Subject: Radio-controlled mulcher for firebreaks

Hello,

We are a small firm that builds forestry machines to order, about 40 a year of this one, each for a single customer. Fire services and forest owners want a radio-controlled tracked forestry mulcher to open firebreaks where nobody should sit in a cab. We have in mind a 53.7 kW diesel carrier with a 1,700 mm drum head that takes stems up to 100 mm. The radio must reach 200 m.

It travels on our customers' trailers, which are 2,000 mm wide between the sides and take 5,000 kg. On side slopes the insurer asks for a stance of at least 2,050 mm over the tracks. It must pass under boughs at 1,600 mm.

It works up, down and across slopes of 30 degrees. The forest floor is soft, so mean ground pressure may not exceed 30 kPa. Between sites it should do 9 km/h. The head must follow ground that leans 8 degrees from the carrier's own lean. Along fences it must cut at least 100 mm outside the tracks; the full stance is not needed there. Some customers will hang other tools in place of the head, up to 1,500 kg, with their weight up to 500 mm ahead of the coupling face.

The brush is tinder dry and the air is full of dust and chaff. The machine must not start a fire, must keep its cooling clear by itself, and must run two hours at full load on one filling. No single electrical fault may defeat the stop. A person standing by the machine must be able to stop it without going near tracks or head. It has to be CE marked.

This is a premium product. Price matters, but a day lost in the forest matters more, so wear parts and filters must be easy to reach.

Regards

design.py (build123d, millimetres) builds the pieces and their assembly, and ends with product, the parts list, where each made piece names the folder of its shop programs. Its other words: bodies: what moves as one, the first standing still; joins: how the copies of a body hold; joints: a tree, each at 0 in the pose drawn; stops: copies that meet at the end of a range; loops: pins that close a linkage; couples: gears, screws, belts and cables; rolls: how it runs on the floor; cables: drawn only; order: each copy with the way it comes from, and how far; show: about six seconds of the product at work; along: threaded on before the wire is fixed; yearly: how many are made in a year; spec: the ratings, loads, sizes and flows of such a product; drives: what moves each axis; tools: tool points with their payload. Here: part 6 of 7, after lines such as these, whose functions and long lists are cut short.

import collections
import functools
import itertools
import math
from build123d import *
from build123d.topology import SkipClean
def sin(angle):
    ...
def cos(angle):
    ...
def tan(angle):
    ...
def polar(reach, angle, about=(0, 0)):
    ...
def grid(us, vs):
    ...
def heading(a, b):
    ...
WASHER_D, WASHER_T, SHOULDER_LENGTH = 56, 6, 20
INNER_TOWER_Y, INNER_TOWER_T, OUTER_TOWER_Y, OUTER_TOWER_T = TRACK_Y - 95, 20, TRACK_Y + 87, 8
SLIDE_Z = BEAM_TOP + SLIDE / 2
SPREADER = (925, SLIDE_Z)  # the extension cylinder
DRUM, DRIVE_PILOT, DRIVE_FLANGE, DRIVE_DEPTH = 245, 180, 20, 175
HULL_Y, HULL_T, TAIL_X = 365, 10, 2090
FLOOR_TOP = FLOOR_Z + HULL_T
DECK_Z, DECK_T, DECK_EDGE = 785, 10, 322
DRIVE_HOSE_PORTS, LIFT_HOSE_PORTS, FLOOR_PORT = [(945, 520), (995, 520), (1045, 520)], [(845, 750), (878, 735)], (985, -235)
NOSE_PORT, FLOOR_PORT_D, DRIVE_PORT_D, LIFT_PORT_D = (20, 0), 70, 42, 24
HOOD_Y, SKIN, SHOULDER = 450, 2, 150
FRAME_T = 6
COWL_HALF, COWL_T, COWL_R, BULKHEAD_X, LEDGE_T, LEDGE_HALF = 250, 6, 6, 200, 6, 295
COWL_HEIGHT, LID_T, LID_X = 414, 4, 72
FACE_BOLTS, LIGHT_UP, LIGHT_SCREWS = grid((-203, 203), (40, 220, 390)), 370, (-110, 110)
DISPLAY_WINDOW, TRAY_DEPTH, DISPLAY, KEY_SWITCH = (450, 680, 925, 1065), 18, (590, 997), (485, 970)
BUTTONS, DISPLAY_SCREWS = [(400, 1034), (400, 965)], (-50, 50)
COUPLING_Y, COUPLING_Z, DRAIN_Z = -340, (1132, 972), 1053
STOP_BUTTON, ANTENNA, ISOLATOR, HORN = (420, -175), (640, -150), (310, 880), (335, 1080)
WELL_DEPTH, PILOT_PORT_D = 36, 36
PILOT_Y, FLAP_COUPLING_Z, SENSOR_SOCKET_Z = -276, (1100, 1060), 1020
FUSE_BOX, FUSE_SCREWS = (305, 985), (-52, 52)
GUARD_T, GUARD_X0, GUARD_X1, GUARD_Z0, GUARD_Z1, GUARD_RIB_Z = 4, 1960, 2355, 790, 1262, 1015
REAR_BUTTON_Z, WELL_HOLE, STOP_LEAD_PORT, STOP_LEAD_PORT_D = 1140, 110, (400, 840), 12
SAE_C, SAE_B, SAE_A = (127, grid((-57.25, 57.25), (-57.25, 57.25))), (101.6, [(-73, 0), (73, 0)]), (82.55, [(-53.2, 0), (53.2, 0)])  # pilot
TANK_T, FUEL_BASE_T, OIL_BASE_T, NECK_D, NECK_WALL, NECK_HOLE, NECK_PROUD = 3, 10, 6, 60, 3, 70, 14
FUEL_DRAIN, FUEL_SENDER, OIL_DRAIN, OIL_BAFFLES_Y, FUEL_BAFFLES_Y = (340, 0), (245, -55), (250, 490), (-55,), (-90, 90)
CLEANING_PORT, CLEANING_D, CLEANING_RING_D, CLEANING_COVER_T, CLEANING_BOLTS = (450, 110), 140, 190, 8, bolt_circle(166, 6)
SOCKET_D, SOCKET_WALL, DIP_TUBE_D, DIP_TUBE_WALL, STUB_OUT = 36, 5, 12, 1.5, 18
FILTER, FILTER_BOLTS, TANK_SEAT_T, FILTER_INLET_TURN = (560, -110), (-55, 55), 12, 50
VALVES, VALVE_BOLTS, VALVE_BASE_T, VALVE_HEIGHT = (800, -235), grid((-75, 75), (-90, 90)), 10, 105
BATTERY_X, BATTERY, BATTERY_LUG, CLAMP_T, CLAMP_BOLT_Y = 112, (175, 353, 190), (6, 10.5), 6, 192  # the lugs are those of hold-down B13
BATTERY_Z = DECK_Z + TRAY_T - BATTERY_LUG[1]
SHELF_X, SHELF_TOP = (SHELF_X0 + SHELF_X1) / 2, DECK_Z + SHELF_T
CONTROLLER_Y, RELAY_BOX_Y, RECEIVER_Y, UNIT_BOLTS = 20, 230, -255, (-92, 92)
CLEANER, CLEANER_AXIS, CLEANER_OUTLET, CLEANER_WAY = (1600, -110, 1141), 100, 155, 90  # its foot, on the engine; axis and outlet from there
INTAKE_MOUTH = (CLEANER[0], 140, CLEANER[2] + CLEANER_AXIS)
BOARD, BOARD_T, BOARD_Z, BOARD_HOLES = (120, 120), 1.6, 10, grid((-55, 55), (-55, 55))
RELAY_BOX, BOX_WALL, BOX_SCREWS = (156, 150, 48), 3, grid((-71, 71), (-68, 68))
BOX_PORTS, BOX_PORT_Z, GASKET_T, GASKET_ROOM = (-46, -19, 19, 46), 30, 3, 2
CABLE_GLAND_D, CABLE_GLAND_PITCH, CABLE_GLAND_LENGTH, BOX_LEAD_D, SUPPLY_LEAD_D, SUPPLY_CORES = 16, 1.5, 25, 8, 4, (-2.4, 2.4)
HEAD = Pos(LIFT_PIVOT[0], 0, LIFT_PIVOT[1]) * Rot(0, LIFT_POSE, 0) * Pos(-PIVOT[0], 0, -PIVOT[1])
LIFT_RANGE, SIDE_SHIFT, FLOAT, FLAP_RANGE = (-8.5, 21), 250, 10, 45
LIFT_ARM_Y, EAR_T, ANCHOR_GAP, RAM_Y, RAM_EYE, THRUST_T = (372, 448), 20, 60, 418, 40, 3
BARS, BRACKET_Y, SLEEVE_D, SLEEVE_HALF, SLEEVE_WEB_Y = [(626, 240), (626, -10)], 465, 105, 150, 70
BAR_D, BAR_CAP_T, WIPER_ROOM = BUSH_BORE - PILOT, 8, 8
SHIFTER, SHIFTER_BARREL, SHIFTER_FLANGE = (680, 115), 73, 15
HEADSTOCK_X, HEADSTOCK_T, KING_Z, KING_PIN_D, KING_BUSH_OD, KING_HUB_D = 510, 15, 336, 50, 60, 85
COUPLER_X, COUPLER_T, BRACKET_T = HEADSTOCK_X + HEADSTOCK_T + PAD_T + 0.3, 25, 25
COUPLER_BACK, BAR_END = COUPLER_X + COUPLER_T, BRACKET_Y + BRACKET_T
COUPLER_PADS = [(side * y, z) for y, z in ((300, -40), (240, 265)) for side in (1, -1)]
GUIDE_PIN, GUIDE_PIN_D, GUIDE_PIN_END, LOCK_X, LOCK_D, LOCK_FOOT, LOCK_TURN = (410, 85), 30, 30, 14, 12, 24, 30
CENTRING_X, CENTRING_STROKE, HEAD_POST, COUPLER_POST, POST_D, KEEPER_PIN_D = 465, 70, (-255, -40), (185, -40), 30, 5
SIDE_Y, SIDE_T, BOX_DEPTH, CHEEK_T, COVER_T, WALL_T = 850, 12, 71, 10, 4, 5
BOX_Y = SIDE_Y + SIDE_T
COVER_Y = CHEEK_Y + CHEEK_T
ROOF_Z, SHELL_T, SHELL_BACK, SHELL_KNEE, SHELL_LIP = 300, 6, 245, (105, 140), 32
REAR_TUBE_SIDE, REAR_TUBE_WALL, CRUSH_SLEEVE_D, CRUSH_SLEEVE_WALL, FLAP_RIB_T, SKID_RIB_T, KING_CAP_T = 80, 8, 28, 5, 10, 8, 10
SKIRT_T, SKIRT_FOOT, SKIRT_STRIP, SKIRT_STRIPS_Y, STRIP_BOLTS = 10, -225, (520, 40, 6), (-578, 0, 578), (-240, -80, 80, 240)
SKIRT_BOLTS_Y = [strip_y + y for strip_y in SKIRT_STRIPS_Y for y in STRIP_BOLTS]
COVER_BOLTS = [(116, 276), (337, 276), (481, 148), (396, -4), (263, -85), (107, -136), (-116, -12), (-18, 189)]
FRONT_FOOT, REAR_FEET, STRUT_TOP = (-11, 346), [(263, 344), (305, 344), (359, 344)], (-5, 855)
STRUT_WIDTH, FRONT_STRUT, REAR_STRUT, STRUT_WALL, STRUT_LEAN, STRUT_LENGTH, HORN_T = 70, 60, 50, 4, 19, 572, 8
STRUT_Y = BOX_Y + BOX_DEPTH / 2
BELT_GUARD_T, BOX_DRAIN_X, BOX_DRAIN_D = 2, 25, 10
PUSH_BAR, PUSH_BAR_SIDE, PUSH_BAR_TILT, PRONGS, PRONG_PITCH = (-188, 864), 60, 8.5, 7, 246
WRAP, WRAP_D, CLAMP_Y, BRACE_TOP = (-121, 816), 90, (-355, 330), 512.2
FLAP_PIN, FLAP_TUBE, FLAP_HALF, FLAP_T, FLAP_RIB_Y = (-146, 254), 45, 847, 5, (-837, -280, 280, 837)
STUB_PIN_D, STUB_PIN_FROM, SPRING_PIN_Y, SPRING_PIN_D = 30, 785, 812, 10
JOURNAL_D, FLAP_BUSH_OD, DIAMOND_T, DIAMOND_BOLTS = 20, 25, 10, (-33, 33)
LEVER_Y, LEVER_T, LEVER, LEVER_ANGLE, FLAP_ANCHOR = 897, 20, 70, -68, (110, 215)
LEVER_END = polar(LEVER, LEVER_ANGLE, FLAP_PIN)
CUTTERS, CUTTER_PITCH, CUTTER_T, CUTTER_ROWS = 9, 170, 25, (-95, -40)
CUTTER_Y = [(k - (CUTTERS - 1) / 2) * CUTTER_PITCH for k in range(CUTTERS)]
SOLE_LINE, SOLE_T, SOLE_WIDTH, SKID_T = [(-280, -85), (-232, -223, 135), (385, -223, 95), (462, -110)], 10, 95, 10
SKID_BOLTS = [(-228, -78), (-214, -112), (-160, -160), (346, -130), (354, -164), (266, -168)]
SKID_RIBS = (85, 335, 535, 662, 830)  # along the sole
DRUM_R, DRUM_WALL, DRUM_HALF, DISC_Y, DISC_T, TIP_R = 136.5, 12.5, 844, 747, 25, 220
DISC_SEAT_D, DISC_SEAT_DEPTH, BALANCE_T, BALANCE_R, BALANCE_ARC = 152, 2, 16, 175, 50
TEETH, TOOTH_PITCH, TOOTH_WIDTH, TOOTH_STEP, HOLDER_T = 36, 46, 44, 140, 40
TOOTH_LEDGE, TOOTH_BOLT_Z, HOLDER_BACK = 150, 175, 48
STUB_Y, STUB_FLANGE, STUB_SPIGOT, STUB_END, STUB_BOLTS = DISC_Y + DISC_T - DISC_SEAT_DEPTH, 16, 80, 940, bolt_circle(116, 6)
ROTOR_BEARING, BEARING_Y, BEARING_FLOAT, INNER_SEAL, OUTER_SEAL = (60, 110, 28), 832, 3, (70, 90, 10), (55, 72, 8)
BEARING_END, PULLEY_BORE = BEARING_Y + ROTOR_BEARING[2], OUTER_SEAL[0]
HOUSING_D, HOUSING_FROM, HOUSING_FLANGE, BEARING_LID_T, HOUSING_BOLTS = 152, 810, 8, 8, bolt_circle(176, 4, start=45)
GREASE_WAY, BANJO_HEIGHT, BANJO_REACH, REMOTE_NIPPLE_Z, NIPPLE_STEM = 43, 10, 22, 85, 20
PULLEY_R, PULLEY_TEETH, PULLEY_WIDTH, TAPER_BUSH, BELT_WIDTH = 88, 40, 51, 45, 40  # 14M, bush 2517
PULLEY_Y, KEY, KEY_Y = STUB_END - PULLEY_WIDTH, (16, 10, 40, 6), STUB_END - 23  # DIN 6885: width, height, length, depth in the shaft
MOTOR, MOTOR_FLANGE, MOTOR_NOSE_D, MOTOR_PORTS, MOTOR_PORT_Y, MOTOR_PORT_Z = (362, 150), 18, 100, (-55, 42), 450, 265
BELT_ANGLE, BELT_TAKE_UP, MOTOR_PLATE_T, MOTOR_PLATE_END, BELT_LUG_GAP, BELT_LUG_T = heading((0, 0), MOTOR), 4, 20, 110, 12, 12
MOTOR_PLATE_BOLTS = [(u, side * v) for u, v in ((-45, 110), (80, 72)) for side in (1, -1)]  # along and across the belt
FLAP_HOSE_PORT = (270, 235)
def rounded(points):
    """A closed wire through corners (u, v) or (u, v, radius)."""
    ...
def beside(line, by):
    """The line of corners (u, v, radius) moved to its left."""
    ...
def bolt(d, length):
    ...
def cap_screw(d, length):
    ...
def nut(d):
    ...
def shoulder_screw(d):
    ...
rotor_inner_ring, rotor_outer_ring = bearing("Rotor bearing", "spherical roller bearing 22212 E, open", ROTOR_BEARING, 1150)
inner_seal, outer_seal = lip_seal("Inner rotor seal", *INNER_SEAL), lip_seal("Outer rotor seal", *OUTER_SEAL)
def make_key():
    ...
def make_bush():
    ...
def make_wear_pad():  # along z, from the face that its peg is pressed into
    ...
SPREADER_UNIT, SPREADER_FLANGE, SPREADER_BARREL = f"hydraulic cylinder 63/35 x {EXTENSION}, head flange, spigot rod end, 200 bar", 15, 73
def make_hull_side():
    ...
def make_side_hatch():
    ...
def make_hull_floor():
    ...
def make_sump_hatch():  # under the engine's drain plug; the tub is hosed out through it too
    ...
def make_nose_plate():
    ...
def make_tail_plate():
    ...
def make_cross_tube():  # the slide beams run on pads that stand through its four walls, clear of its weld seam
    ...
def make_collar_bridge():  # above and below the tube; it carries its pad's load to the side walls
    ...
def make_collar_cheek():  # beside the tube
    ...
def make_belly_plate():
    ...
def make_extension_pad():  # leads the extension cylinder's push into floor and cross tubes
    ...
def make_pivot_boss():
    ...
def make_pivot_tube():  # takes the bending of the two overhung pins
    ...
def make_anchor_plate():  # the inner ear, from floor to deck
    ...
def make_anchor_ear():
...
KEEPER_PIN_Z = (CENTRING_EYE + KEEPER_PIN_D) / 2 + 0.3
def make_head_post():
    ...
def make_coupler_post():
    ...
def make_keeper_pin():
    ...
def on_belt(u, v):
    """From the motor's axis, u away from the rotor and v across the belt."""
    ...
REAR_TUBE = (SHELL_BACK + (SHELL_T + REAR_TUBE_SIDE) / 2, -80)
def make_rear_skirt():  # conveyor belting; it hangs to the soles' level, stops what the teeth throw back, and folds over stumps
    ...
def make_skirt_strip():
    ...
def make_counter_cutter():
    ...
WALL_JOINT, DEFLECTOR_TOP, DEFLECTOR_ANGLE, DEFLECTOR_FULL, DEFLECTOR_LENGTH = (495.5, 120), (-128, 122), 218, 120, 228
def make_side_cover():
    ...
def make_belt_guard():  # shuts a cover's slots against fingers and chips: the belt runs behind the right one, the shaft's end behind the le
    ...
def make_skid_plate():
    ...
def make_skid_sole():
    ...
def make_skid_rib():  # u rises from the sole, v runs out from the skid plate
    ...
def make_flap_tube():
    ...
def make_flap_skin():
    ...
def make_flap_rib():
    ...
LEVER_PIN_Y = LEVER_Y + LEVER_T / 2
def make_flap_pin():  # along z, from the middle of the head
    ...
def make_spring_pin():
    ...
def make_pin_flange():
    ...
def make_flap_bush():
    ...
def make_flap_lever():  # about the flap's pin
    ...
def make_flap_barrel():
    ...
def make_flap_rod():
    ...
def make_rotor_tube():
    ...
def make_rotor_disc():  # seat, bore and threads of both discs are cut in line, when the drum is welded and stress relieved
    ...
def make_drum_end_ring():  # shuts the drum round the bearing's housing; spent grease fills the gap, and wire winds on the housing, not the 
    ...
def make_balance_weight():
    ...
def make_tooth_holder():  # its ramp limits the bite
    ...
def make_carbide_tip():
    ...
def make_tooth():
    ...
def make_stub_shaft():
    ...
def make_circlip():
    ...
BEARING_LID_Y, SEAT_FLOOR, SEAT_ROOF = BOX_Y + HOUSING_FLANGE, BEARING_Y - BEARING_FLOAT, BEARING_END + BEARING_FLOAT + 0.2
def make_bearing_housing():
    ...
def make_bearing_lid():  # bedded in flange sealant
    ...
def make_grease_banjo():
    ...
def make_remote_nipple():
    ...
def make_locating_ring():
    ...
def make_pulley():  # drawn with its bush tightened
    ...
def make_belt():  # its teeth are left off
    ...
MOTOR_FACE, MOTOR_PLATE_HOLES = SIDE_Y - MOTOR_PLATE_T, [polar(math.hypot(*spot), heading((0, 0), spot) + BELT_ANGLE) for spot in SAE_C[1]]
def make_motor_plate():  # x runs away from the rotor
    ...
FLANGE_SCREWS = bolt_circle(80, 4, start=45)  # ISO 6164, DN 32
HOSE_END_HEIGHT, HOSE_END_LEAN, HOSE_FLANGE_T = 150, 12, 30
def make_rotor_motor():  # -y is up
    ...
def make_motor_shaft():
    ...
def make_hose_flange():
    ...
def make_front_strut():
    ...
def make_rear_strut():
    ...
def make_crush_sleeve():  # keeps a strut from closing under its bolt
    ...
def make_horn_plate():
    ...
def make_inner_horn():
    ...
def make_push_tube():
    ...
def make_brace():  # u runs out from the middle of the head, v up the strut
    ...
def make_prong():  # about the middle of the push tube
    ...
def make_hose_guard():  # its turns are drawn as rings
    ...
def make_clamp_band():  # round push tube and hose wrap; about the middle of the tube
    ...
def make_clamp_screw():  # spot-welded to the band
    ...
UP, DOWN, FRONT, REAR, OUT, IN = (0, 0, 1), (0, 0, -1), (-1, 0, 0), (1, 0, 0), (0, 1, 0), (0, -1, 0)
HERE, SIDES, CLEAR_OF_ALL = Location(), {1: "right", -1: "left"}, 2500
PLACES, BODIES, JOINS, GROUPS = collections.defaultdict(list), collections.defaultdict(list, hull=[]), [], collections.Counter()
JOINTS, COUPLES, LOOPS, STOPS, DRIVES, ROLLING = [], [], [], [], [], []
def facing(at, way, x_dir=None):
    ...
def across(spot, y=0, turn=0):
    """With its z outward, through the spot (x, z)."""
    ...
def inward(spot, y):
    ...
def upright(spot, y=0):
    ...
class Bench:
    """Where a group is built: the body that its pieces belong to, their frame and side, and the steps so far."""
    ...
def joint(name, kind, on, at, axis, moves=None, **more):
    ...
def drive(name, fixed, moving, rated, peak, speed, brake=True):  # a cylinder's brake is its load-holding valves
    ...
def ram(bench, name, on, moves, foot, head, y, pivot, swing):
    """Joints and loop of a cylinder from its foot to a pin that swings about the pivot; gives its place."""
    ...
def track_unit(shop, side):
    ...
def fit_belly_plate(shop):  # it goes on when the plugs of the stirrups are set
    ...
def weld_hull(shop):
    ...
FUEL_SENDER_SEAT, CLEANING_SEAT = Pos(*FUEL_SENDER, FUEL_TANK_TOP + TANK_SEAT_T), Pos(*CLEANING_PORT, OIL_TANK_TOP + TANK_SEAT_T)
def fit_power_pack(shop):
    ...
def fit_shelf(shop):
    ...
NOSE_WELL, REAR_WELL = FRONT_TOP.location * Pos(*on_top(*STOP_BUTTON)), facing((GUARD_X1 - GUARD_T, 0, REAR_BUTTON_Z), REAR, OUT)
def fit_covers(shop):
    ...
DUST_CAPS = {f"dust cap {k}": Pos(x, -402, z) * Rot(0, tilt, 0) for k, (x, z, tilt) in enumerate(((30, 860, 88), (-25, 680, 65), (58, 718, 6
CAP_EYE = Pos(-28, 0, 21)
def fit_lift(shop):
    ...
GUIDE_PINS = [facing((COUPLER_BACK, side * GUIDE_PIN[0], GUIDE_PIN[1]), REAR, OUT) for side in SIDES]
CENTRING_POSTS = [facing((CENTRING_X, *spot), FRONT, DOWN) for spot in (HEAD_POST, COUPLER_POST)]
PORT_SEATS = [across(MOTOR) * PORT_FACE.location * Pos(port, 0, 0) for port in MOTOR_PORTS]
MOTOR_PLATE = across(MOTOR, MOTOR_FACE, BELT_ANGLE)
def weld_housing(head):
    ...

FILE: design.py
def fit_coupler(head, stock):
    coupler = head.aside("coupler", "coupler")
    plate = coupler.put(make_coupler_plate, Pos(COUPLER_X, 0, 0))
    for side, make in ((1, make_right_bracket), (-1, make_left_bracket)):
        coupler.put(make, Pos(0, side * (BRACKET_Y + BRACKET_T / 2), 0), way=REAR, travel=100, weld=plate)
    coupler.put(make_lock_boss, *GUIDE_PINS, travel=250, weld=plate)
    coupler.put(make_coupler_post, CENTRING_POSTS[1], way=REAR, travel=150, weld=plate)
    coupler.put(make_king_pin, facing((COUPLER_BACK, 0, KING_Z), FRONT), way=REAR, travel=100, press=plate)
    coupler.put(make_wear_pad, *(facing((COUPLER_X, *spot), FRONT) for spot in COUPLER_PADS), travel=20, press=plate)
    head.take(coupler, REAR, 300)

    held, tip = head.on(body="coupler"), facing((COUPLER_BACK - KING_LENGTH, 0, KING_Z), FRONT)
    held.put(make_thrust_washer, tip * Pos(0, 0, -THRUST_T), travel=20)
    held.put(make_king_cap, tip, travel=20)
    held.screw(bolt(16, 35), tip * Pos(0, 0, KING_CAP_T), washer="M16")
    pins = held.put(make_guide_pin, *GUIDE_PINS, path=[(-90, 0, 0), (0, 0, 300)])
    for bench in held.both_sides():
        bench.put(make_lock_lever, Pos(COUPLER_BACK + LOCK_X, GUIDE_PIN[0], GUIDE_PIN[1] - LOCK_FOOT) * Rot(0, 0, LOCK_TURN), travel=300)
    held.put(set_screw, *(pin * Pos(0, 0, GUIDE_PIN_END) for pin in GUIDE_PINS), travel=200)

    place = facing((CENTRING_X, *HEAD_POST), OUT, UP)
    strut = head.put(make_centring_barrel, place, path=[(-35, 0, 0), (0, 0, -300)], body="centring barrel")
    strut += head.with_it(make_centring_rod, place, body="centring rod")
    for bench, post, make in zip((head, held), CENTRING_POSTS, (make_head_post, make_coupler_post)):
        bench.put(make_keeper_pin, post * facing((0, 0, KEEPER_PIN_Z), REAR), travel=200, press=[f"{make.title}-1"])
    axis, foot = head.way(REAR), head.point(CENTRING_X, *HEAD_POST)
    joint("float", "hinge", "coupler", head.point(HEADSTOCK_X, 0, KING_Z), axis, "head", range=[-FLOAT, FLOAT], holds_by=strut,
          after={"lift": 10})  # the ground rolls it against the strut's spring
    joint("centring barrel", "hinge", "head", foot, axis, range=[-6, 6])
    joint("centring rod", "slide", "centring barrel", foot, OUT, range=[-CENTRING_STROKE, CENTRING_STROKE])
    LOOPS.append({"between": ["centring rod", "coupler"], "at": head.point(CENTRING_X, *COUPLER_POST), "axis": axis})
    STOPS.extend({"joint": "float", "at": at, "between": stock + pins[:1]} for at in (-FLOAT, FLOAT))


def fit_flap(head, stops):
    flap = head.aside("flap", "flap")
    tube = flap.put(make_flap_tube, across(FLAP_PIN))
    ribs = [name for y in sorted(FLAP_RIB_Y, key=abs) for name in flap.put(make_flap_rib, Pos(0, y, 0), way=(0, y, 0), travel=700, weld=tube)]
    flap.put(make_flap_skin, way=(-1, 0, 1), travel=300, weld=ribs)
    head.take(flap, FRONT, 300)

    left, linkage = head.on(-1), head.aside("flap linkage", "flap")
    lever = linkage.put(make_flap_lever, across(FLAP_PIN, -LEVER_Y - LEVER_T))
    linkage = linkage.on(-1)
    place = ram(left, "flap", "head", "flap", FLAP_ANCHOR, LEVER_END, LEVER_Y - SHOULDER_LENGTH / 2, FLAP_PIN, (0, FLAP_RANGE))
    barrel = linkage.put(make_flap_barrel, place, way=IN, travel=60, body="flap barrel")
    rod = linkage.with_it(make_flap_rod, place, body="flap rod")
    linkage.put(shoulder_screw(16), inward(LEVER_END, LEVER_Y), travel=60)
    left.take(linkage, path=[(0, 13, 0), (260, 0, -80), (0, 150, 0)])
    left.put(shoulder_screw(16), across(FLAP_ANCHOR, LEVER_Y - SHOULDER_LENGTH), travel=120)
    for bench in head.both_sides():
        bench.put(make_flap_pin, across(FLAP_PIN), travel=200, body="flap")
        bench.put(make_spring_pin, facing((FLAP_PIN[0], SPRING_PIN_Y, FLAP_PIN[1]), REAR), travel=50, body="flap", press=tube)
        bearing = bench.aside("flap bearing")
        flange = bearing.put(make_pin_flange, across(FLAP_PIN, COVER_Y))
        bearing.put(make_flap_bush, across(FLAP_PIN, COVER_Y), travel=20, press=flange)
        bench.take(bearing, OUT, 30)
        bench.screw(bolt(8, 20), *(across((FLAP_PIN[0] + x, FLAP_PIN[1]), COVER_Y + DIAMOND_T) for x in DIAMOND_BOLTS))
    left.put(make_spring_pin, facing((FLAP_PIN[0], LEVER_PIN_Y, FLAP_PIN[1]), REAR), path=[(230, 0, 0), (0, 0, -12), (0, 100, 0)], body="flap",
             press=lever)
    joint("flap", "hinge", "head", head.point(FLAP_PIN[0], 0, FLAP_PIN[1]), OUT, range=[0, FLAP_RANGE])
    STOPS.append({"joint": "flap", "at": 0, "between": ribs[-1:] + stops[:1]})
    drive("flap", barrel, rod, 200, 330, 30)  # its port reliefs open at 60 bar, so the open flap yields to a knock


def fit_rotor(head):
    axis, drum = across((0, 0)), head.aside("rotor", "rotor")
    tube = drum.put(make_rotor_tube, axis)
    for bench in drum.both_sides():
        bench.put(make_rotor_disc, axis, travel=120, weld=tube)
        bench.put(make_drum_end_ring, axis, travel=30, weld=tube)
    for k in range(TEETH):  # two mirrored spirals of whole turns balance in both planes
        turn = min(k, TEETH - 1 - k) * TOOTH_STEP
        seat, outward = Pos(0, (k - (TEETH - 1) / 2) * TOOTH_PITCH, 0) * Rot(0, turn, 0), Vector(cos(110 - turn), 0, sin(110 - turn))
        drum.put(make_tooth_holder, seat, way=outward, travel=250, weld=tube)
        tooth = drum.aside("tooth")
        body = tooth.put(make_tooth, seat)
        tooth.put(make_carbide_tip, seat, way=(-cos(turn), 0, sin(turn)), travel=30, solder=body)
        drum.take(tooth, outward, 100)
        drum.screw(cap_screw(16, 70), seat * facing((HOLDER_BACK, 0, TOOTH_BOLT_Z), REAR), washer="M16")
    for bench in drum.both_sides():
        bench.put(make_balance_weight, *(axis * Pos(0, 0, DRUM_HALF - BALANCE_T) * Rot(0, 0, turn) for turn in (0, 180)), travel=50, weld=tube)
    head.take(drum, DOWN, 500)

    def along(y):
        return axis * Pos(0, 0, y)

    stubs = []
    for bench in head.both_sides():
        turning = bench.on(body="rotor")
        stub = turning.put(make_stub_shaft, axis, travel=250)
        turning.screw(cap_screw(16, 40), *(along(STUB_Y + STUB_FLANGE) * Pos(*spot) for spot in STUB_BOLTS), travel=200, washer="M16")
        unit = bench.aside("bearing unit")
        housing = unit.put(make_bearing_housing, axis)
        unit.put(inner_seal, inward((0, 0), HOUSING_FROM + INNER_SEAL[2]), travel=20, press=housing)
        if bench.side > 0:
            unit.put(make_locating_ring, along(SEAT_FLOOR), travel=60)
        unit.put(rotor_outer_ring, along(BEARING_Y), travel=60)
        unit.with_it(rotor_inner_ring, along(BEARING_Y), body="rotor", press=stub)
        bench.take(unit, OUT, 200)
        turning.put(make_circlip, axis, travel=120, snap=stub)
        if bench.side > 0:
            bench.put(make_locating_ring, along(BEARING_END), travel=120)
        unit = bench.aside("bearing lid")
        lid = unit.put(make_bearing_lid, axis)
        unit.put(outer_seal, inward((0, 0), BEARING_LID_Y + OUTER_SEAL[2]), way=OUT, travel=20, press=lid)
        bench.take(unit, OUT, 120)
        bench.screw(bolt(12, 30), *(along(BEARING_LID_Y + BEARING_LID_T) * Pos(*spot) for spot in HOUSING_BOLTS), travel=100)
        bench.put(make_grease_banjo, along(BEARING_LID_Y + BEARING_LID_T) * Pos(GREASE_WAY, 0, 0), travel=100)
        bench.put(make_remote_nipple, facing((WALL_JOINT[0] + WALL_T / 2, STRUT_Y, REMOTE_NIPPLE_Z), REAR), travel=NIPPLE_STEM + 5)
        stubs += stub

    spindle, unit = across(MOTOR), head.aside("motor unit")
    unit.put(make_motor_plate, MOTOR_PLATE)
    motor = unit.put(make_rotor_motor, spindle, way=IN, travel=150)
    shaft = unit.with_it(make_motor_shaft, spindle, body="rotor motor")
    unit.screw(bolt(12, 55), *(spindle * Pos(x, y, SIDE_Y) for x, y in SAE_C[1]))
    for x, y in SAE_C[1]:  # an open spanner holds the nuts
        unit.put(nut(12), spindle * Pos(x, y, MOTOR_FACE - MOTOR_FLANGE) * Rot(180, 0, 0), path=[(0, -22, 0), (4 * x, 0, -4 * y)])
    head.take(unit, path=[(0, SIDE_Y - STUB_END - 1, 0), (0, 0, 500)])
    head.screw(cap_screw(10, 45), MOTOR_PLATE * facing((MOTOR_PLATE_END + BELT_LUG_GAP + BELT_LUG_T, 0, MOTOR_PLATE_T / 2), REAR))
    head.screw(bolt(12, 35), *(across(on_belt(*spot), BOX_Y) for spot in MOTOR_PLATE_BOLTS), travel=120, washer="M12 wide")
    head.put(make_hose_flange, *PORT_SEATS, travel=300)
    head.screw(cap_screw(12, 50), *(seat * Pos(x, y, HOSE_FLANGE_T) for seat in PORT_SEATS for x, y in FLANGE_SCREWS), travel=300)
    pulleys = []
    for body, place, seat in (("rotor", axis, stubs[:1]), ("rotor motor", spindle, shaft)):
        head.put(make_key, place, path=[(10, 0, 0), (0, 100, 0)], body=body)
        pulleys += head.put(make_pulley, place, travel=100, body=body, press=seat)  # it slides on, and its taper bush is drawn tight
    belt = head.wind_on(make_belt, Pos(0, PULLEY_Y + PULLEY_WIDTH / 2, 0))  # it is endless, and goes on with the pulleys
    joint("rotor", "hinge", "head", head.point(0, 0, 0), IN)
    joint("rotor motor", "hinge", "head", head.point(MOTOR[0], SIDE_Y, MOTOR[1]), IN)
    COUPLES.append({"follows": "rotor motor", "drive": "rotor", "between": pulleys[::-1], "belt": belt[0]})
    drive("rotor", motor, shaft, 340, 385, 13200, brake=False)  # 64 cm3 at 380 bar, with and without losses; the engine gives 190 Nm at the full 2,200 rpm


def fit_push_bar(head):
    bar, tube_place = head.aside("push bar"), upright(PUSH_BAR) * Rot(0, PUSH_BAR_TILT, 0)
    tube = bar.put(make_push_tube, tube_place)
    bar.put(make_prong, *(tube_place * Pos(0, (k - (PRONGS - 1) / 2) * PRONG_PITCH, 0) for k in range(PRONGS)), travel=100, weld=tube)
    up_strut, up_stay = Vector(-sin(STRUT_LEAN), 0, cos(STRUT_LEAN)), 90 - heading(REAR_FEET[-1], STRUT_TOP)
    for bench in bar.both_sides():
        leg = bench.put(make_front_strut, upright(FRONT_FOOT, STRUT_Y) * Rot(0, -STRUT_LEAN, 0), way=OUT, travel=100, weld=tube)
        bench.put(make_crush_sleeve, across(FRONT_FOOT, STRUT_Y), way=-up_strut, travel=60, weld=leg)
        bench.put(make_brace, facing((FRONT_FOOT[0], 0, FRONT_FOOT[1]), up_strut, OUT), way=DOWN, travel=600, weld=tube + leg)
        bench.put(make_inner_horn, Pos(0, STRUT_Y - (STRUT_WIDTH + HORN_T) / 2, 0), way=REAR, travel=300, weld=leg)
        bench.put(make_horn_plate, Pos(0, STRUT_Y + (STRUT_WIDTH + HORN_T) / 2, 0), way=OUT, travel=100, weld=leg)
    head.take(bar, UP, 200)
    for bench in head.both_sides():
        stay = bench.aside("rear strut")
        leg = stay.put(make_rear_strut, upright(REAR_FEET[-1], STRUT_Y) * Rot(0, up_stay, 0))
        for spot, end in ((REAR_FEET[-1], -1), (STRUT_TOP, 1)):
            stay.put(make_crush_sleeve, across(spot, STRUT_Y), way=(end * sin(up_stay), 0, end * cos(up_stay)), travel=60, weld=leg)
        bench.take(stay, (1, 0, 1), 300)
        horn = STRUT_WIDTH / 2 + HORN_T
        for spot, outer, inner, length in ((FRONT_FOOT, COVER_Y, SIDE_Y, 120), (REAR_FEET[-1], COVER_Y, SIDE_Y, 120),
                                           (STRUT_TOP, STRUT_Y + horn, STRUT_Y - horn, 110)):
            bench.screw(bolt(16, length), across(spot, outer))
            bench.put(nut(16), inward(spot, inner), travel=30)
    guard = head.put(make_hose_guard, across(WRAP), way=REAR, travel=300)
    for y in CLAMP_Y:
        band = head.wind_on(make_clamp_band, tube_place * Pos(0, y, 0), clamp=tube + guard)
        head.put(make_clamp_screw, tube_place * Pos(0, y, 0), way=FRONT, travel=200, weld=band)


def on_sole(along):
    face = Wire(rounded(beside(SOLE_LINE, SOLE_T / 2)).edges()[1:])
    foot, way = face @ (along / face.length), face % (along / face.length)
    return across((foot.X, foot.Y), BOX_Y + SKID_T, 90 + heading((0, 0), (way.X, way.Y)))


def fit_head(shop):
    head = Bench("head", "head", HEAD)
    stock, stops = weld_housing(head)
    head.put(make_counter_cutter, *(Pos(0, y, 0) for y in CUTTER_Y), way=DOWN, travel=550)
    head.screw(bolt(12, 40), *(Pos(x, y, ROOF_Z) for x, y in grid(CUTTER_ROWS, CUTTER_Y)), washer="M12")
    skirt = upright(REAR_TUBE) * Pos(REAR_TUBE_SIDE / 2, 0, 0)
    head.put(make_rear_skirt, skirt, way=DOWN, travel=200)
    head.put(make_skirt_strip, *(skirt * Pos(SKIRT_T, y, 0) for y in SKIRT_STRIPS_Y), way=DOWN, travel=200)
    head.screw(bolt(8, 25), *(skirt * facing((SKIRT_T + SKIRT_STRIP[2], y, 0), REAR) for y in SKIRT_BOLTS_Y))
    fit_coupler(head, stock)
    fit_flap(head, stops)
    fit_rotor(head)
    seat = COVER_Y + BELT_GUARD_T
    for bench in head.both_sides():
        bench.put(make_belt_guard, Pos(0, COVER_Y + BELT_GUARD_T / 2, 0), way=OUT, travel=50)
        bench.put(make_side_cover, Pos(0, seat + COVER_T / 2, 0), way=OUT, travel=50)
        bench.screw(bolt(10, 16), *(across(spot, seat + COVER_T) for spot in COVER_BOLTS))
        skid = bench.aside("skid")
        sole = skid.put(make_skid_sole, Pos(0, BOX_Y + SOLE_WIDTH / 2, 0))
        plate = skid.put(make_skid_plate, Pos(0, BOX_Y + SKID_T / 2, 0), travel=300, weld=sole)
        skid.put(make_skid_rib, *map(on_sole, SKID_RIBS), travel=100, weld=sole + plate)
        bench.take(skid, OUT, 150)
        bench.screw(bolt(12, 25), *(across(spot, BOX_Y + SKID_T) for spot in SKID_BOLTS), travel=100, washer="M12")
    fit_push_bar(head)

    shop = shop.on(body="coupler", frame=HEAD)
    shop.take(head, FRONT, 300)
    shop.put(make_shift_bar, *map(across, BARS), travel=1000)
    for bench in shop.both_sides():
        bench.put(make_bar_cap, *(across(bar, BAR_END) for bar in BARS), travel=30)
        bench.screw(bolt(16, 35), *(across(bar, BAR_END + BAR_CAP_T) for bar in BARS), washer="M16")
    shop.on(-1).screw(bolt(16, 45), across(SHIFTER, BAR_END))


SHOP = Bench("machine", "hull")
weld_hull(SHOP)
fit_lift(SHOP)
fit_power_pack(SHOP)
fit_shelf(SHOP)
fit_covers(SHOP)
for hand in SIDES:
    track_unit(SHOP, hand)
fit_belly_plate(SHOP)
fit_head(SHOP)


# ---------------------------------------------------------------- hoses and leads; their crimped ends, plugs and clips are left off
HOSE, WRAPPING, LEAD, LIVE, CHAIN = "#23252c rubber", "#34363f plastic", "#17181c plastic", "#c0281e plastic", "steel"
CABLES = []


def lay(d, finish, *runs):
    """Runs (body, corners), bent to over three diameters or to a radius of their own; from one run to the next it hangs free."""
    through = []
    for body, corners, *radius in runs:
        bench = SHOP.on(frame=HEAD if body in ("head", "lift frame", "flap barrel") else HERE)
        points = [Vector(p) for p in corners]
        ways = [(b - a).normalized() for a, b in zip(points, points[1:])]
        backs = [0, *(max([3.2 * d, *radius]) * tan(a.get_angle(b) / 2) for a, b in zip(ways, ways[1:])), 0]
        shares = [min(1, (b - a).length / (lead + tail + 1e-6)) for a, b, lead, tail in zip(points, points[1:], backs, backs[1:])]
        backs = [back * min(shares[max(k - 1, 0):k + 1]) for k, back in enumerate(backs)]
        marks = [(points[k + end] + way * (backs[k + end] * sense), way) for k, way in enumerate(ways) for end, sense in ((0, 1), (1, -1))]
        marks = [marks[0], *(mark for before, mark in zip(marks, marks[1:-1]) if min((mark[0] - p).length
                for p in (before[0], points[-1])) > d / 4), marks[-1]]
        through += [[body, [round(v, 1) for v in bench.point(*at)], bench.way(way)] for at, way in marks]
    CABLES.append({"d": d, "finish": finish, "through": through})


def fixed(d, finish, *corners):
    lay(d, finish, ("hull", corners))


def on_side(side, corners):
    return [(x, side * y, z) for x, y, z in corners]


def in_wrap(left, up, corners):
    return [(x, y, z + up) for (x, y, _), (_, _, z) in zip(beside([p[:2] for p in corners], left), corners)]


# The bundle from the couplings under the push bar to the rotor's motor; its bow ahead of the clamps pays out for lift, shift and float
WRAP_MOUTH, WRAP_BEND = [(-440, -345, 972), (-500, -372, 982)], 180
WRAP_LINE = [(130, -675, 800), (WRAP[0], -690, WRAP[1]), *((WRAP[0], y, WRAP[1]) for y in (CLAMP_Y[0] - 20, CLAMP_Y[1] + 20, 560)), (185, 490, 866),
             (300, 465, 780)]
TOOL_HOSE_X, DRAIN_X, STUD_X = BULKHEAD_X - COUPLING_LENGTH, BULKHEAD_X - DRAIN_LENGTH, BULKHEAD_X + 50
CONNECTOR_Z, OVER_TANK, SOCKET_X = SHELF_TOP + 62, OIL_TANK_TOP + 14, OIL_BACK_X + STUB_OUT
MOTOR_BLOCK_Y, VALVE_TOP = INNER_TOWER_Y + INNER_TOWER_T - DRIVE_DEPTH, FLOOR_TOP + VALVE_HEIGHT
OIL_SOCKETS = [(SOCKET_X, y, DECK_Z + OIL_BASE_T + z) for y, z in OIL_PORTS]


def to_motor(d, left, up, start, end):
    lay(d, HOSE, ("hull", [*start, *in_wrap(left, up, WRAP_MOUTH)]), ("head", in_wrap(left, up, WRAP_LINE), WRAP_BEND + left), ("head", end))


lay(WRAP_D - 4, WRAPPING, ("hull", WRAP_MOUTH), ("head", WRAP_LINE[:3], WRAP_BEND))
lay(WRAP_D - 4, WRAPPING, ("head", WRAP_LINE[3:], WRAP_BEND))
for seat, z, up, sag in ((PORT_SEATS[1], COUPLING_Z[0], 19, [(-215, -335, 1128), (-330, -318, 968)]),
                         (PORT_SEATS[0], COUPLING_Z[1], -19, [(-185, -338, 972), (-300, -305, 880)])):
    to_motor(36, 0, up, [(TOOL_HOSE_X, COUPLING_Y, z), *sag],
             [(seat.position.X + 48, MOTOR_PORT_Y, 590), *((seat * Pos(0, 0, HOSE_FLANGE_T + up)).position for up in (230, HOSE_END_HEIGHT))])
to_motor(20, -28, 0, [(DRAIN_X, COUPLING_Y, DRAIN_Z), (-150, COUPLING_Y, DRAIN_Z), (-290, -275, 985)],
         [(385, 520, 660), (385, 540, 420), (380, 550, MOTOR[1] + 80)])
for k, (up, z) in enumerate(zip((7, -7), FLAP_COUPLING_Z)):  # from the valves to the couplings, and on to the flap's cylinder, down the inside of the left stay
    x, y, high, lane = 724 + 16 * k, PILOT_Y + 8 - 22 * k, OVER_TANK + 18 + 14 * k, FLAP_HOSE_PORT[0] - 7 + 14 * k
    fixed(11, HOSE, (x, -215, VALVE_TOP), (x, -215, high), (420, y, high), (305 + 22 * k, y, high), (305 + 22 * k, PILOT_Y, z), (STUD_X, PILOT_Y, z))
    lay(11, HOSE, ("hull", [(BULKHEAD_X - FLAP_COUPLING_LENGTH, PILOT_Y, z), (10, PILOT_Y, z), (-120, -291 - 14 * k, 1012 + up), (-300, -378, 985 + up),
                            *in_wrap(28, up, WRAP_MOUTH)]),
        ("head", [in_wrap(28, up, WRAP_LINE)[0], (-60, -720, 830 + up), (-60, -838 + 30 * k, 830 + up), (60 + 16 * k, -853, 750 + 8 * k),
                  (320 + 16 * k, -853, 388), (lane + 30, -790, 300), (lane, -790, FLAP_HOSE_PORT[1]), (lane, -915, FLAP_HOSE_PORT[1]),
                  (lane - 60, -915, 140 - 14 * k), (140 - 110 * k, -905, 135 - 14 * k)]),
        ("flap barrel", [(77 - 110 * k, SHOULDER_LENGTH / 2 - LEVER_Y, 182 - 12 * k), (73 - 110 * k, SHOULDER_LENGTH / 2 - LEVER_Y, 191 - 12 * k)]))
fixed(10, LEAD, (905, -30, CONNECTOR_Z), (905, -30, 900), (800, -240, OVER_TANK - 5), (335, -245, OVER_TANK - 5), (335, -250, SENSOR_SOCKET_Z),
      (275, PILOT_Y, SENSOR_SOCKET_Z), (BULKHEAD_X + 36, PILOT_Y, SENSOR_SOCKET_Z))
lay(10, LEAD, ("hull", [(BULKHEAD_X - SENSOR_PLUG_LENGTH, PILOT_Y, SENSOR_SOCKET_Z), (20, PILOT_Y, SENSOR_SOCKET_Z), (-120, -255, 1000), (-300, -250, 985),
                        (-440, -285, 950), (-500, -290, 958)]),
    ("head", [(420, -200, 745), (370, 100, 735), (375, 440, 812), (405, 590, 700), (350, 530, 420), (345, 530, MOTOR[1] + 80)], 90))  # rotor speed

# Pumps to couplings, travel motors and valves
fixed(36, HOSE, (STUD_X, COUPLING_Y, COUPLING_Z[0]), (660, COUPLING_Y, COUPLING_Z[0]), (795, -275, COUPLING_Z[0]), (795, -255, 680), (935, -100, 680))
fixed(36, HOSE, (STUD_X, COUPLING_Y, COUPLING_Z[1]), (420, COUPLING_Y, COUPLING_Z[1]), (745, -302, COUPLING_Z[1]), (752, -296, 625), (870, -100, 640))
fixed(20, HOSE, (STUD_X, COUPLING_Y, DRAIN_Z), (420, -305, DRAIN_Z), (765, -300, DRAIN_Z), (765, *OIL_SOCKETS[3][1:]), OIL_SOCKETS[3])

for side, hand in SIDES.items():
    for k, ((x, z), d) in enumerate(zip(DRIVE_HOSE_PORTS, (28, 28, 16))):  # two working lines, and the drain to the pump's case; their bows pay out as the track extends
        lane, high = 100 - 36 * k, 644 - 44 * k
        lay(d, HOSE, ("hull", on_side(side, [(735 - 35 * k, lane - 20, 598), (820 - 35 * k, lane, z), (x, lane, z), (x, HULL_Y + 15, z)])),
            (f"{hand} track frame", on_side(side, [(1220 + 20 * k, 585, high), (1290 + 10 * k, 585, high), (1440, MOTOR_BLOCK_Y + 15, high),
                                                   (1570, MOTOR_BLOCK_Y + 15, high)])))
    x, z = DRIVE_HOSE_PORTS[-1]
    for k, (up, high) in enumerate(((13, 576), (-13, 548))):  # brake and second speed
        y, lane = VALVES[1] + side * (17 - 12 * k), x - 26 + 10 * k
        lay(8, HOSE, ("hull", [(892, y, 498), (lane, y, 498),
                               *on_side(side, [(lane, 295, 498), (lane, 320, z + 1.4 * up), (x + 6, 342, z + up), (x + 6, HULL_Y + 15, z + up)])]),
            (f"{hand} track frame", on_side(side, [(1260, 545, high), (1300, 545, high), (1450, 415, high), (1650, 415, high), (1650, MOTOR_BLOCK_Y, high)])))
    lay(6, LEAD, ("hull", [(1010, 6 * side - 25, CONNECTOR_Z), (1010, 6 * side - 25, 880),
                           *on_side(side, [(1060, 70, 1000), (1078, 305, 1000), (1078, 305, 570), (x + 15, 335, z), (x + 15, HULL_Y + 15, z)])]),
        (f"{hand} track frame", on_side(side, [(1260, 520, 530), (1300, 520, 530), (1450, 400, 562), (1610, 400, 562), (1620, MOTOR_BLOCK_Y, 562)])))  # speed pickup
    for k, ((x, z), station) in enumerate(zip(LIFT_HOSE_PORTS, RAM_PORTS)):
        barrel = PLACES[make_lift_barrel][0]
        along = [(ELBOW_HEIGHT, -21, 40), (ELBOW_HEIGHT, -21, 250)][:2 * k] + [(ELBOW_HEIGHT, 0, station - ELBOW_LENGTH - back) for back in (25, 0)]
        start = [(x, -262, VALVE_TOP), (x, -262, z)] if side < 0 else [(x, -193, 551), (x, 262, 551), (x, 262, z)]
        lay(14, HOSE, ("hull", [*start, *on_side(side, [(x, 418 + 12 * k, z), (775, 418 + 12 * k, z - 18 * k)])]),
            (f"{hand} lift barrel", on_side(side, [(barrel * Pos(*p)).position for p in along])))
for k, y in enumerate((-320, -130, 130, 320)):  # extension
    lane, z = FLOOR_PORT[1] + 21 - 14 * (3, 0, 1, 2)[k], SLIDE_Z + (0, 18, 0, -18)[k]
    fixed(11, HOSE, (892, lane, 482), (FLOOR_PORT[0], lane, 482), (FLOOR_PORT[0], lane, z), (FLOOR_PORT[0], y - math.copysign(35, y - lane), z),
          (SPREADER[0] + math.sqrt((SPREADER_BARREL / 2) ** 2 - (z - SLIDE_Z) ** 2), y, z))
for k, y in enumerate((-180, 350)):  # side shift
    z, lane = 500 + 16 * k, NOSE_PORT[1] - 8 + 16 * k
    lay(11, HOSE, ("hull", [(708, -250, z), (640, -250, z), (500, -335, z), (70, -335, z + 10), (70, lane - 80, z + 30),
                            (NOSE_PORT[0] + 10, lane, z + 30), (NOSE_PORT[0] - 12, lane, 450)]),
        ("lift frame", [(910, lane, 200), (820, lane, 250), (790, y, 245), (700, y, 205), (SHIFTER[0], y, SHIFTER[1] + SHIFTER_BARREL / 2)]))
fixed(36, HOSE, OIL_SOCKETS[2], (815, *OIL_SOCKETS[2][1:]), (815, 225, 600), (560, 200, 600), (430, 155, 650), (430, 38, 680))  # suction of the gear pump
fixed(24, HOSE, OIL_SOCKETS[0], (775, *OIL_SOCKETS[0][1:]), (765, -25, 762))  # and of the two charge pumps
fixed(24, HOSE, OIL_SOCKETS[1], (790, *OIL_SOCKETS[1][1:]), (800, 40, 762))
fixed(16, HOSE, OIL_SOCKETS[4], (755, *OIL_SOCKETS[4][1:]), (755, 270, 600), (790, 342, FLOOR_TOP + 12), (1850, 342, FLOOR_TOP + 12), (1980, *OIL_DRAIN),
      (TAIL_X - 36, *OIL_DRAIN))  # the oil tank's drain
fixed(16, HOSE, (445, -38, 660), (445, -150, 660), (620, -190, 540), (660, -205, 490), (708, -205, 490))  # gear pump to the cylinders' valves
fixed(16, HOSE, (422, -38, 660), (422, -175, 660), (600, -228, 560), (708, -228, 548))  # and to the fan's
fixed(20, HOSE, (765, -205, VALVE_TOP), (765, -195, 700), (745, -185, 800), (735, -115, 920), (735, -100, 1100), (735, 30, FILTER_SEAT.position.Z + 34),
      *((FILTER_SEAT * Pos(*polar(r, FILTER_INLET_TURN), 34)).position for r in (140, 62)))  # valves to filter
fixed(16, HOSE, (680, 95, 715), (680, 150, 715), (865, 160, 705), (865, 100, 705))  # travel pump's case to the tool pump's
for k in range(2):  # valves to fan motor and back
    fixed(16, HOSE, (892, -250 + 22 * k, 552), (960, -250 + 22 * k, 556), (1150, -285 + 20 * k, 640), (1700, -300 + 20 * k, 690),
          (1845, -300 + 20 * k, 780), (1845, -280 + 20 * k, 1060 - 30 * k), (1845, -40, 1060 - 30 * k))
fixed(24, HOSE, (900, 100, 650), (900, 240, 645), (1150, 290, 660), (1750, 290, 700), (1850, 300, 860), (1880, 300, 860))  # through the oil cooler
fixed(24, HOSE, (1880, -290, 1230), (1790, -290, 1230), (1690, -390, 950), (1010, -390, 950), (900, -200, FILTER_SEAT.position.Z + 34),
      *((FILTER_SEAT * Pos(x, 0, 34)).position for x in (200, 62)))  # and back to the filter, 190 mm from the silencer

# Engine: coolant, air and fuel
fixed(40, HOSE, (1730, 60, 1020), (1810, 130, 1130), (1880, 230, 1240))
fixed(40, HOSE, (1780, 150, 740), (1830, 190, 820), (1880, 225, 855))
fixed(55, HOSE, Vector(CLEANER) + (0, CLEANER_OUTLET, CLEANER_AXIS), INTAKE_MOUTH)  # 240 mm behind the silencer
for k, (x, y) in enumerate(FUEL_PORTS):
    high, lane = 852 - 18 * k, 325 - 20 * k
    fixed(12, HOSE, (x, y, FUEL_TANK_TOP + STUB_OUT), (x, y, high), (x + 5, 110, high), (lane, 200, high), (lane, 315, high), (lane, 315, 700 - 18 * k),
          (1300, 315, 700 - 18 * k), (1400 + 20 * k, 250, 800), (1400 + 20 * k, 150, 800))

# Grease lines from the side boxes' back walls to the rotor's bearings, inboard of the belt
for side in SIDES:
    y, inside = BEARING_LID_Y + BEARING_LID_T + (BANJO_HEIGHT - 3) / 2, WALL_JOINT[0] + WALL_T / 2 - NIPPLE_STEM
    lay(4, LEAD, ("head", on_side(side, [(inside, STRUT_Y, REMOTE_NIPPLE_Z), (inside - 14, STRUT_Y, REMOTE_NIPPLE_Z), (420, y, 20), (330, y, 0),
                                         (GREASE_WAY + BANJO_REACH, y, 0)])))

# Leads
POST_X, POST_Z, BOARD_TOP, ISOLATOR_X = BATTERY_X + 62, BATTERY_Z + BATTERY[2] - 2, SHELF_TOP + BOARD_Z + BOARD_T, BULKHEAD_X + 36


def box_port(end, k):
    """From a terminal on the relay board out through a gland, to the first bend."""
    y, z = RELAY_BOX_Y + BOX_PORTS[k], SHELF_TOP + BOX_PORT_Z
    return [(SHELF_X + end * 42, y, BOARD_TOP), (SHELF_X + end * 48, y, z), (SHELF_X + end * (RELAY_BOX[0] / 2 + CABLE_GLAND_LENGTH + 28), y, z)]


def above(port, z):
    return *port[-1][:2], z


def fuse_stud(k, end, out=0):
    """At the foot (end -1) or head of the large fuse (k 0) or the small one."""
    return BULKHEAD_X + FRAME_T + 20, FUSE_BOX[0] - 24 + 48 * k, FUSE_BOX[1] + end * (42 + out)


fixed(13, LIVE, (POST_X, 145, POST_Z), (POST_X + 10, 145, 1060), (226, 200, 1090), fuse_stud(0, 1, 63), fuse_stud(0, 1))
fixed(13, LIVE, *((BULKHEAD_X + x, FUSE_BOX[0] - 24, FUSE_BOX[1] - 20) for x in (42, 100)), (BULKHEAD_X + 100, ISOLATOR[0] - 6, ISOLATOR[1] + 3),
      (ISOLATOR_X, ISOLATOR[0] - 4, ISOLATOR[1] + 3))
fixed(4, LIVE, (ISOLATOR_X, ISOLATOR[0] + 5, ISOLATOR[1] + 6), (265, ISOLATOR[0] + 15, ISOLATOR[1] + 15), fuse_stud(1, -1, 20), fuse_stud(1, -1))
fixed(13, LIVE, (ISOLATOR_X, ISOLATOR[0] + 3, ISOLATOR[1] - 5), (330, 345, 860), (700, 335, 850), (790, 290, 790), (900, 280, 770), (1060, 220, 590),
      (1060, -120, 570), (1070, -240, 640), (1210, -200, 730))
fixed(13, LEAD, (POST_X, -145, POST_Z), (POST_X + 20, -145, 1020), (300, -200, 980), (320, -292, 830), (708, -292, 830), (705, -150, 740),
      (900, -150, 730), (1000, -230, 730), (1120, -230, 780), (1150, -180, 775))
fixed(8, LIVE, (1430, -200, 740), (1560, -230, 800), (1635, -220, 890))  # starter to alternator
SUPPLY_PORT, KEY_PORT, LAMP_PORT, STOP_PORT = (box_port(-1, k) for k in (3, 2, 1, 0))
DRIVE_PORT, ENGINE_PORT, LOGIC_PORT, RECEIVER_PORT = (box_port(1, k) for k in (3, 2, 1, 0))
PLUS, MINUS = ([(x, y + core, z) for x, y, z in SUPPLY_PORT] for core in SUPPLY_CORES[::-1])
fixed(SUPPLY_LEAD_D, LIVE, *PLUS, above(PLUS, 940), (700, 310, 1000), (290, 329, 1047), fuse_stud(1, 1, 20), fuse_stud(1, 1))  # supply, 6 mm2
fixed(SUPPLY_LEAD_D, LEAD, *MINUS, above(MINUS, 930), (700, 296, 960), (335, 296, 960), (330, 200, 1010), (330, -100, 1010), (POST_X + 34, -139, 1030),
      (POST_X + 5, -139, POST_Z))  # and its return
for port, x, high in ((DRIVE_PORT, 1000, 925), (LOGIC_PORT, 985, 905)):  # to the controller
    fixed(BOX_LEAD_D, LEAD, *port, above(port, high), (x + 30, 90, high), (x, -30, high), (x, -30, CONNECTOR_Z))
fixed(BOX_LEAD_D, LEAD, *ENGINE_PORT, above(ENGINE_PORT, 945), (1105, 100, 945), (1105, -100, 945), (1160, -100, 915),
      (1215, -100, 915))  # run and start, to the ECU and the starter's solenoid
fixed(BOX_LEAD_D, LEAD, *RECEIVER_PORT, above(RECEIVER_PORT, 885), (1045, 90, 885), (1045, -120, 885), (SHELF_X - 44, RECEIVER_Y - 4, 930),
      (SHELF_X - 44, RECEIVER_Y - 4, SHELF_TOP + 68))
fixed(6, LEAD, (965, -30, CONNECTOR_Z), (965, -30, 895), (SHELF_X - 34, RECEIVER_Y + 7, 895), (SHELF_X - 34, RECEIVER_Y + 7, SHELF_TOP + 68))  # CAN
NOSE_HARNESS = [*LAMP_PORT, above(LAMP_PORT, 1050), (810, -30, 1110), (750, -200, OVER_TANK), (480, -200, OVER_TANK)]
ANTENNA_PIN = FRONT_TOP.from_local_coords(on_top(*ANTENNA, LID_T - 20))
STOP_PIN, ONWARD_PIN, REAR_STOP_PIN = ((well * Pos(0, y, TANK_T - WELL_DEPTH - 36)).position for well, y in ((NOSE_WELL, -4.5), (NOSE_WELL, 4.5), (REAR_WELL, 0)))
fixed(BOX_LEAD_D, LEAD, *STOP_PORT, above(STOP_PORT, 1030), (795, -30, 1100), (740, -188, OVER_TANK), (STOP_PIN.X + 45, -188, OVER_TANK),
      (STOP_PIN.X + 6, STOP_PIN.Y, OVER_TANK), STOP_PIN)  # the stop buttons' four cores have a cable of their own
fixed(BOX_LEAD_D, LEAD, ONWARD_PIN, (ONWARD_PIN.X + 6, ONWARD_PIN.Y, OVER_TANK), (470, -40, OVER_TANK), (690, 10, OVER_TANK), (770, STOP_LEAD_PORT[0], 1100),
      (860, *STOP_LEAD_PORT), *((2170, y, z) for y, z in (STOP_LEAD_PORT, (STOP_LEAD_PORT[0], GUARD_Z1 - 6), (0, GUARD_Z1 - 6), (0, REAR_BUTTON_Z))),
      REAR_STOP_PIN)  # and go on along the right deck rail and under the guard's roof to the tail
fixed(BOX_LEAD_D, LEAD, *NOSE_HARNESS)
fixed(6, LEAD, NOSE_HARNESS[-1], (400, -205, OVER_TANK), (320, -80, OVER_TANK), *(COWL_FACE.from_local_coords((0, LIGHT_UP, back)) for back in (80, -SKIN)))
fixed(6, LEAD, NOSE_HARNESS[-1], (410, -215, OVER_TANK), (338, -120, OVER_TANK + 10), (338, 290, OVER_TANK - 5), (280, *HORN), (BULKHEAD_X + 20, *HORN))
fixed(5, LEAD, (SHELF_X + 40, RECEIVER_Y, SHELF_TOP + 68), (SHELF_X + 40, RECEIVER_Y, 1000), (880, -120, 1225),
      (ANTENNA_PIN.X + 8, ANTENNA_PIN.Y, 1225), ANTENNA_PIN)
CONSOLE_HARNESS, CONSOLE_Y = [(920, -30, CONNECTOR_Z), (920, -30, 960), (850, -375, 1015), (640, -375, 1015)], TRAY_DEPTH - HOOD_Y
fixed(8, LEAD, *CONSOLE_HARNESS, (DISPLAY[0], -375, DISPLAY[1]), (DISPLAY[0], CONSOLE_Y + 16, DISPLAY[1]))
for x, z in BUTTONS:
    fixed(5, LEAD, CONSOLE_HARNESS[-1], (x + 50, -372, 1012), (x, -372, z), (x, 36 - HOOD_Y, z))
x, z = KEY_SWITCH
fixed(BOX_LEAD_D, LEAD, *KEY_PORT, above(KEY_PORT, 930), (855, 215, 930), (845, -372, 930), (x + 60, -372, 930), (x, -372, z), (x, CONSOLE_Y + 36, z))
fixed(10, LEAD, (970, -15, CONNECTOR_Z), (970, -15, 975), (1120, -60, 915), (1215, -60, 915))  # engine's CAN
fixed(5, LEAD, (935, -15, CONNECTOR_Z), (935, -15, 1000), (720, 160, OVER_TANK + 20), (560, 170, 1215), (*CLEANING_PORT, 1215),
      (CLEANING_SEAT * Pos(0, 0, CLEANING_COVER_T + 24)).position)  # oil level
fixed(5, LEAD, (912, -15, CONNECTOR_Z), (912, -15, 940), (790, -150, 870), (705, -292, 880), (345, -292, 880), (342, -200, 880), (*FUEL_SENDER, 880),
      (FUEL_SENDER_SEAT * Pos(0, 0, 24)).position)  # fuel level
fixed(5, LEAD, (945, -15, CONNECTOR_Z), (945, -15, 1000), (700, -60, 1245), (*FILTER, 1245), (FILTER_SEAT * Pos(0, 0, 62)).position)
PUMP_HARNESS = [(905, -10, CONNECTOR_Z), (905, -10, 885), (835, 0, 885), (825, 0, 785)]
fixed(10, LEAD, *PUMP_HARNESS)
for side in SIDES:
    fixed(6, LEAD, PUMP_HARNESS[-1], *on_side(side, [(826, 85, 778), (860, 120, 765), (990, 120, 745), (990, 140, 601), (915, 140, 601), (915, 110, 601)]))
    fixed(6, LEAD, PUMP_HARNESS[-1], *on_side(side, [(824, 70, 778), (790, 110, 772), (720, 130, 768), (585, 135, 750), (585, 135, 604), (585, 105, 604)]))
fixed(10, LEAD, PUMP_HARNESS[-1], (800, -100, 770), (790, -130, 600), (764, -125, 550), (764, -160, 530))  # valve solenoids

# The dust caps hang on chains from their couplings
for (name, cap), (x, z, reach) in zip(DUST_CAPS.items(), ((60, COUPLING_Z[1], 26), (-30, COUPLING_Z[1], 21), (170, DRAIN_Z, 18))):
    eye_of_cap = (cap * CAP_EYE).position
    lay(3, CHAIN, ("hull", [(x, COUPLING_Y - reach, z), (x, eye_of_cap.Y, z - 45), (min(x, 125), eye_of_cap.Y, eye_of_cap.Z + 22 + max(x - 125, 0))]),
        (name, [eye_of_cap + (0, 0, 12), eye_of_cap]))


if __name__ == "__main__":
    assembly = Compound(children=[
        *[place * make_hull_floor() for place in PLACES[make_hull_floor]],  # Hull floor
        *[place * make_hull_side() for place in PLACES[make_hull_side]],  # Hull side
        *[place * make_cross_tube() for place in PLACES[make_cross_tube]],  # Cross tube
        *[place * make_nose_plate() for place in PLACES[make_nose_plate]],  # Nose plate
        *[place * make_tail_plate() for place in PLACES[make_tail_plate]],  # Tail plate
        *[place * make_nose_deck() for place in PLACES[make_nose_deck]],  # Nose deck
        *[place * make_battery_tray() for place in PLACES[make_battery_tray]],  # Battery tray
        *[place * make_cowl() for place in PLACES[make_cowl]],  # Cowl
        *[place * make_pivot_boss() for place in PLACES[make_pivot_boss]],  # Pivot boss
        *[place * make_extension_pad() for place in PLACES[make_extension_pad]],  # Extension pad
        *[place * make_collar_cheek() for place in PLACES[make_collar_cheek]],  # Collar cheek
        *[place * make_collar_bridge() for place in PLACES[make_collar_bridge]],  # Collar bridge
        *[place * make_anchor_plate() for place in PLACES[make_anchor_plate]],  # Anchor plate
        *[place * make_anchor_block() for place in PLACES[make_anchor_block]],  # Anchor block
        *[place * make_anchor_ear() for place in PLACES[make_anchor_ear]],  # Anchor ear
        *[place * make_deck_rail() for place in PLACES[make_deck_rail]],  # Deck rail
        *[place * make_sill() for place in PLACES[make_sill]],  # Sill
        *[place * make_side_frame() for place in PLACES[make_side_frame]],  # Side frame
        *[place * make_pivot_tube() for place in PLACES[make_pivot_tube]],  # Pivot tube
        *[place * make_right_bulkhead() for place in PLACES[make_right_bulkhead]],  # Right bulkhead
        *[place * make_coupling_bulkhead() for place in PLACES[make_coupling_bulkhead]],  # Coupling bulkhead
        *[place * make_cowl_top() for place in PLACES[make_cowl_top]],  # Cowl top
        *[place * make_cooler_bulkhead() for place in PLACES[make_cooler_bulkhead]],  # Cooler bulkhead
        *[place * make_rear_ledge() for place in PLACES[make_rear_ledge]],  # Rear ledge
        *[place * make_rear_hoop() for place in PLACES[make_rear_hoop]],  # Rear hoop
        *[place * make_tail_panel() for place in PLACES[make_tail_panel]],  # Tail panel
        *[place * make_cooler_seal() for place in PLACES[make_cooler_seal]],  # Cooler seal
        *[place * make_cylinder_pin() for place in PLACES[make_cylinder_pin]],  # Cylinder pin
        *[place * make_lift_beam() for place in PLACES[make_lift_beam]],  # Lift beam
        *[place * make_sleeve_web() for place in PLACES[make_sleeve_web]],  # Sleeve web
        *[place * make_sleeve() for place in PLACES[make_sleeve]],  # Sleeve
        *[place * make_lift_arm() for place in PLACES[make_lift_arm]],  # Lift arm
        *[place * make_arm_boss() for place in PLACES[make_arm_boss]],  # Arm boss
        *[place * make_bush() for place in PLACES[make_bush]],  # Bush
        *[place * make_pivot_pin() for place in PLACES[make_pivot_pin]],  # Pivot pin
        *[place * make_pivot_washer() for place in PLACES[make_pivot_washer]],  # Pivot washer
        *[place * make_fuel_tank_base() for place in PLACES[make_fuel_tank_base]],  # Fuel tank base
        *[place * make_fuel_tank_end() for place in PLACES[make_fuel_tank_end]],  # Fuel tank end
        *[place * make_fuel_tank_baffle() for place in PLACES[make_fuel_tank_baffle]],  # Fuel tank baffle
        *[place * make_fuel_tank_shell() for place in PLACES[make_fuel_tank_shell]],  # Fuel tank shell
        *[place * make_fuel_neck() for place in PLACES[make_fuel_neck]],  # Fuel neck
        *[place * make_dip_tube() for place in PLACES[make_dip_tube]],  # Dip tube
        *[place * make_sender_boss() for place in PLACES[make_sender_boss]],  # Sender boss
        *[place * make_pump_plate() for place in PLACES[make_pump_plate]],  # Pump plate
        *[place * make_front_hoop() for place in PLACES[make_front_hoop]],  # Front hoop
        *[place * make_hoop_ledge() for place in PLACES[make_hoop_ledge]],  # Hoop ledge
        *[place * make_mid_hoop() for place in PLACES[make_mid_hoop]],  # Mid hoop
        *[place * make_oil_tank_base() for place in PLACES[make_oil_tank_base]],  # Oil tank base
        *[place * make_oil_tank_front() for place in PLACES[make_oil_tank_front]],  # Oil tank front
        *[place * make_oil_tank_back() for place in PLACES[make_oil_tank_back]],  # Oil tank back
        *[place * make_oil_tank_baffle() for place in PLACES[make_oil_tank_baffle]],  # Oil tank baffle
        *[place * make_oil_tank_shell() for place in PLACES[make_oil_tank_shell]],  # Oil tank shell
        *[place * make_oil_neck() for place in PLACES[make_oil_neck]],  # Oil neck
        *[place * make_filter_seat() for place in PLACES[make_filter_seat]],  # Filter seat
        *[place * make_cleaning_ring() for place in PLACES[make_cleaning_ring]],  # Cleaning ring
        *[place * make_tank_socket() for place in PLACES[make_tank_socket]],  # Tank socket
        *[place * make_cleaning_cover() for place in PLACES[make_cleaning_cover]],  # Cleaning cover
        *[place * make_relay_box() for place in PLACES[make_relay_box]],  # Relay box
        *[place * make_relay_board() for place in PLACES[make_relay_board]],  # Relay board
        *[place * make_relay_gasket() for place in PLACES[make_relay_gasket]],  # Relay gasket
        *[place * make_relay_lid() for place in PLACES[make_relay_lid]],  # Relay lid
        *[place * make_shelf() for place in PLACES[make_shelf]],  # Shelf
        *[place * make_battery_mat() for place in PLACES[make_battery_mat]],  # Battery mat
        *[place * make_battery_clamp() for place in PLACES[make_battery_clamp]],  # Battery clamp
        *[place * make_side_hatch() for place in PLACES[make_side_hatch]],  # Side hatch
        *[place * make_sump_hatch() for place in PLACES[make_sump_hatch]],  # Sump hatch
        *[place * make_belly_plate() for place in PLACES[make_belly_plate]],  # Belly plate
        *[place * make_radiator_guard() for place in PLACES[make_radiator_guard]],  # Radiator guard
        *[place * make_guard_rib() for place in PLACES[make_guard_rib]],  # Guard rib
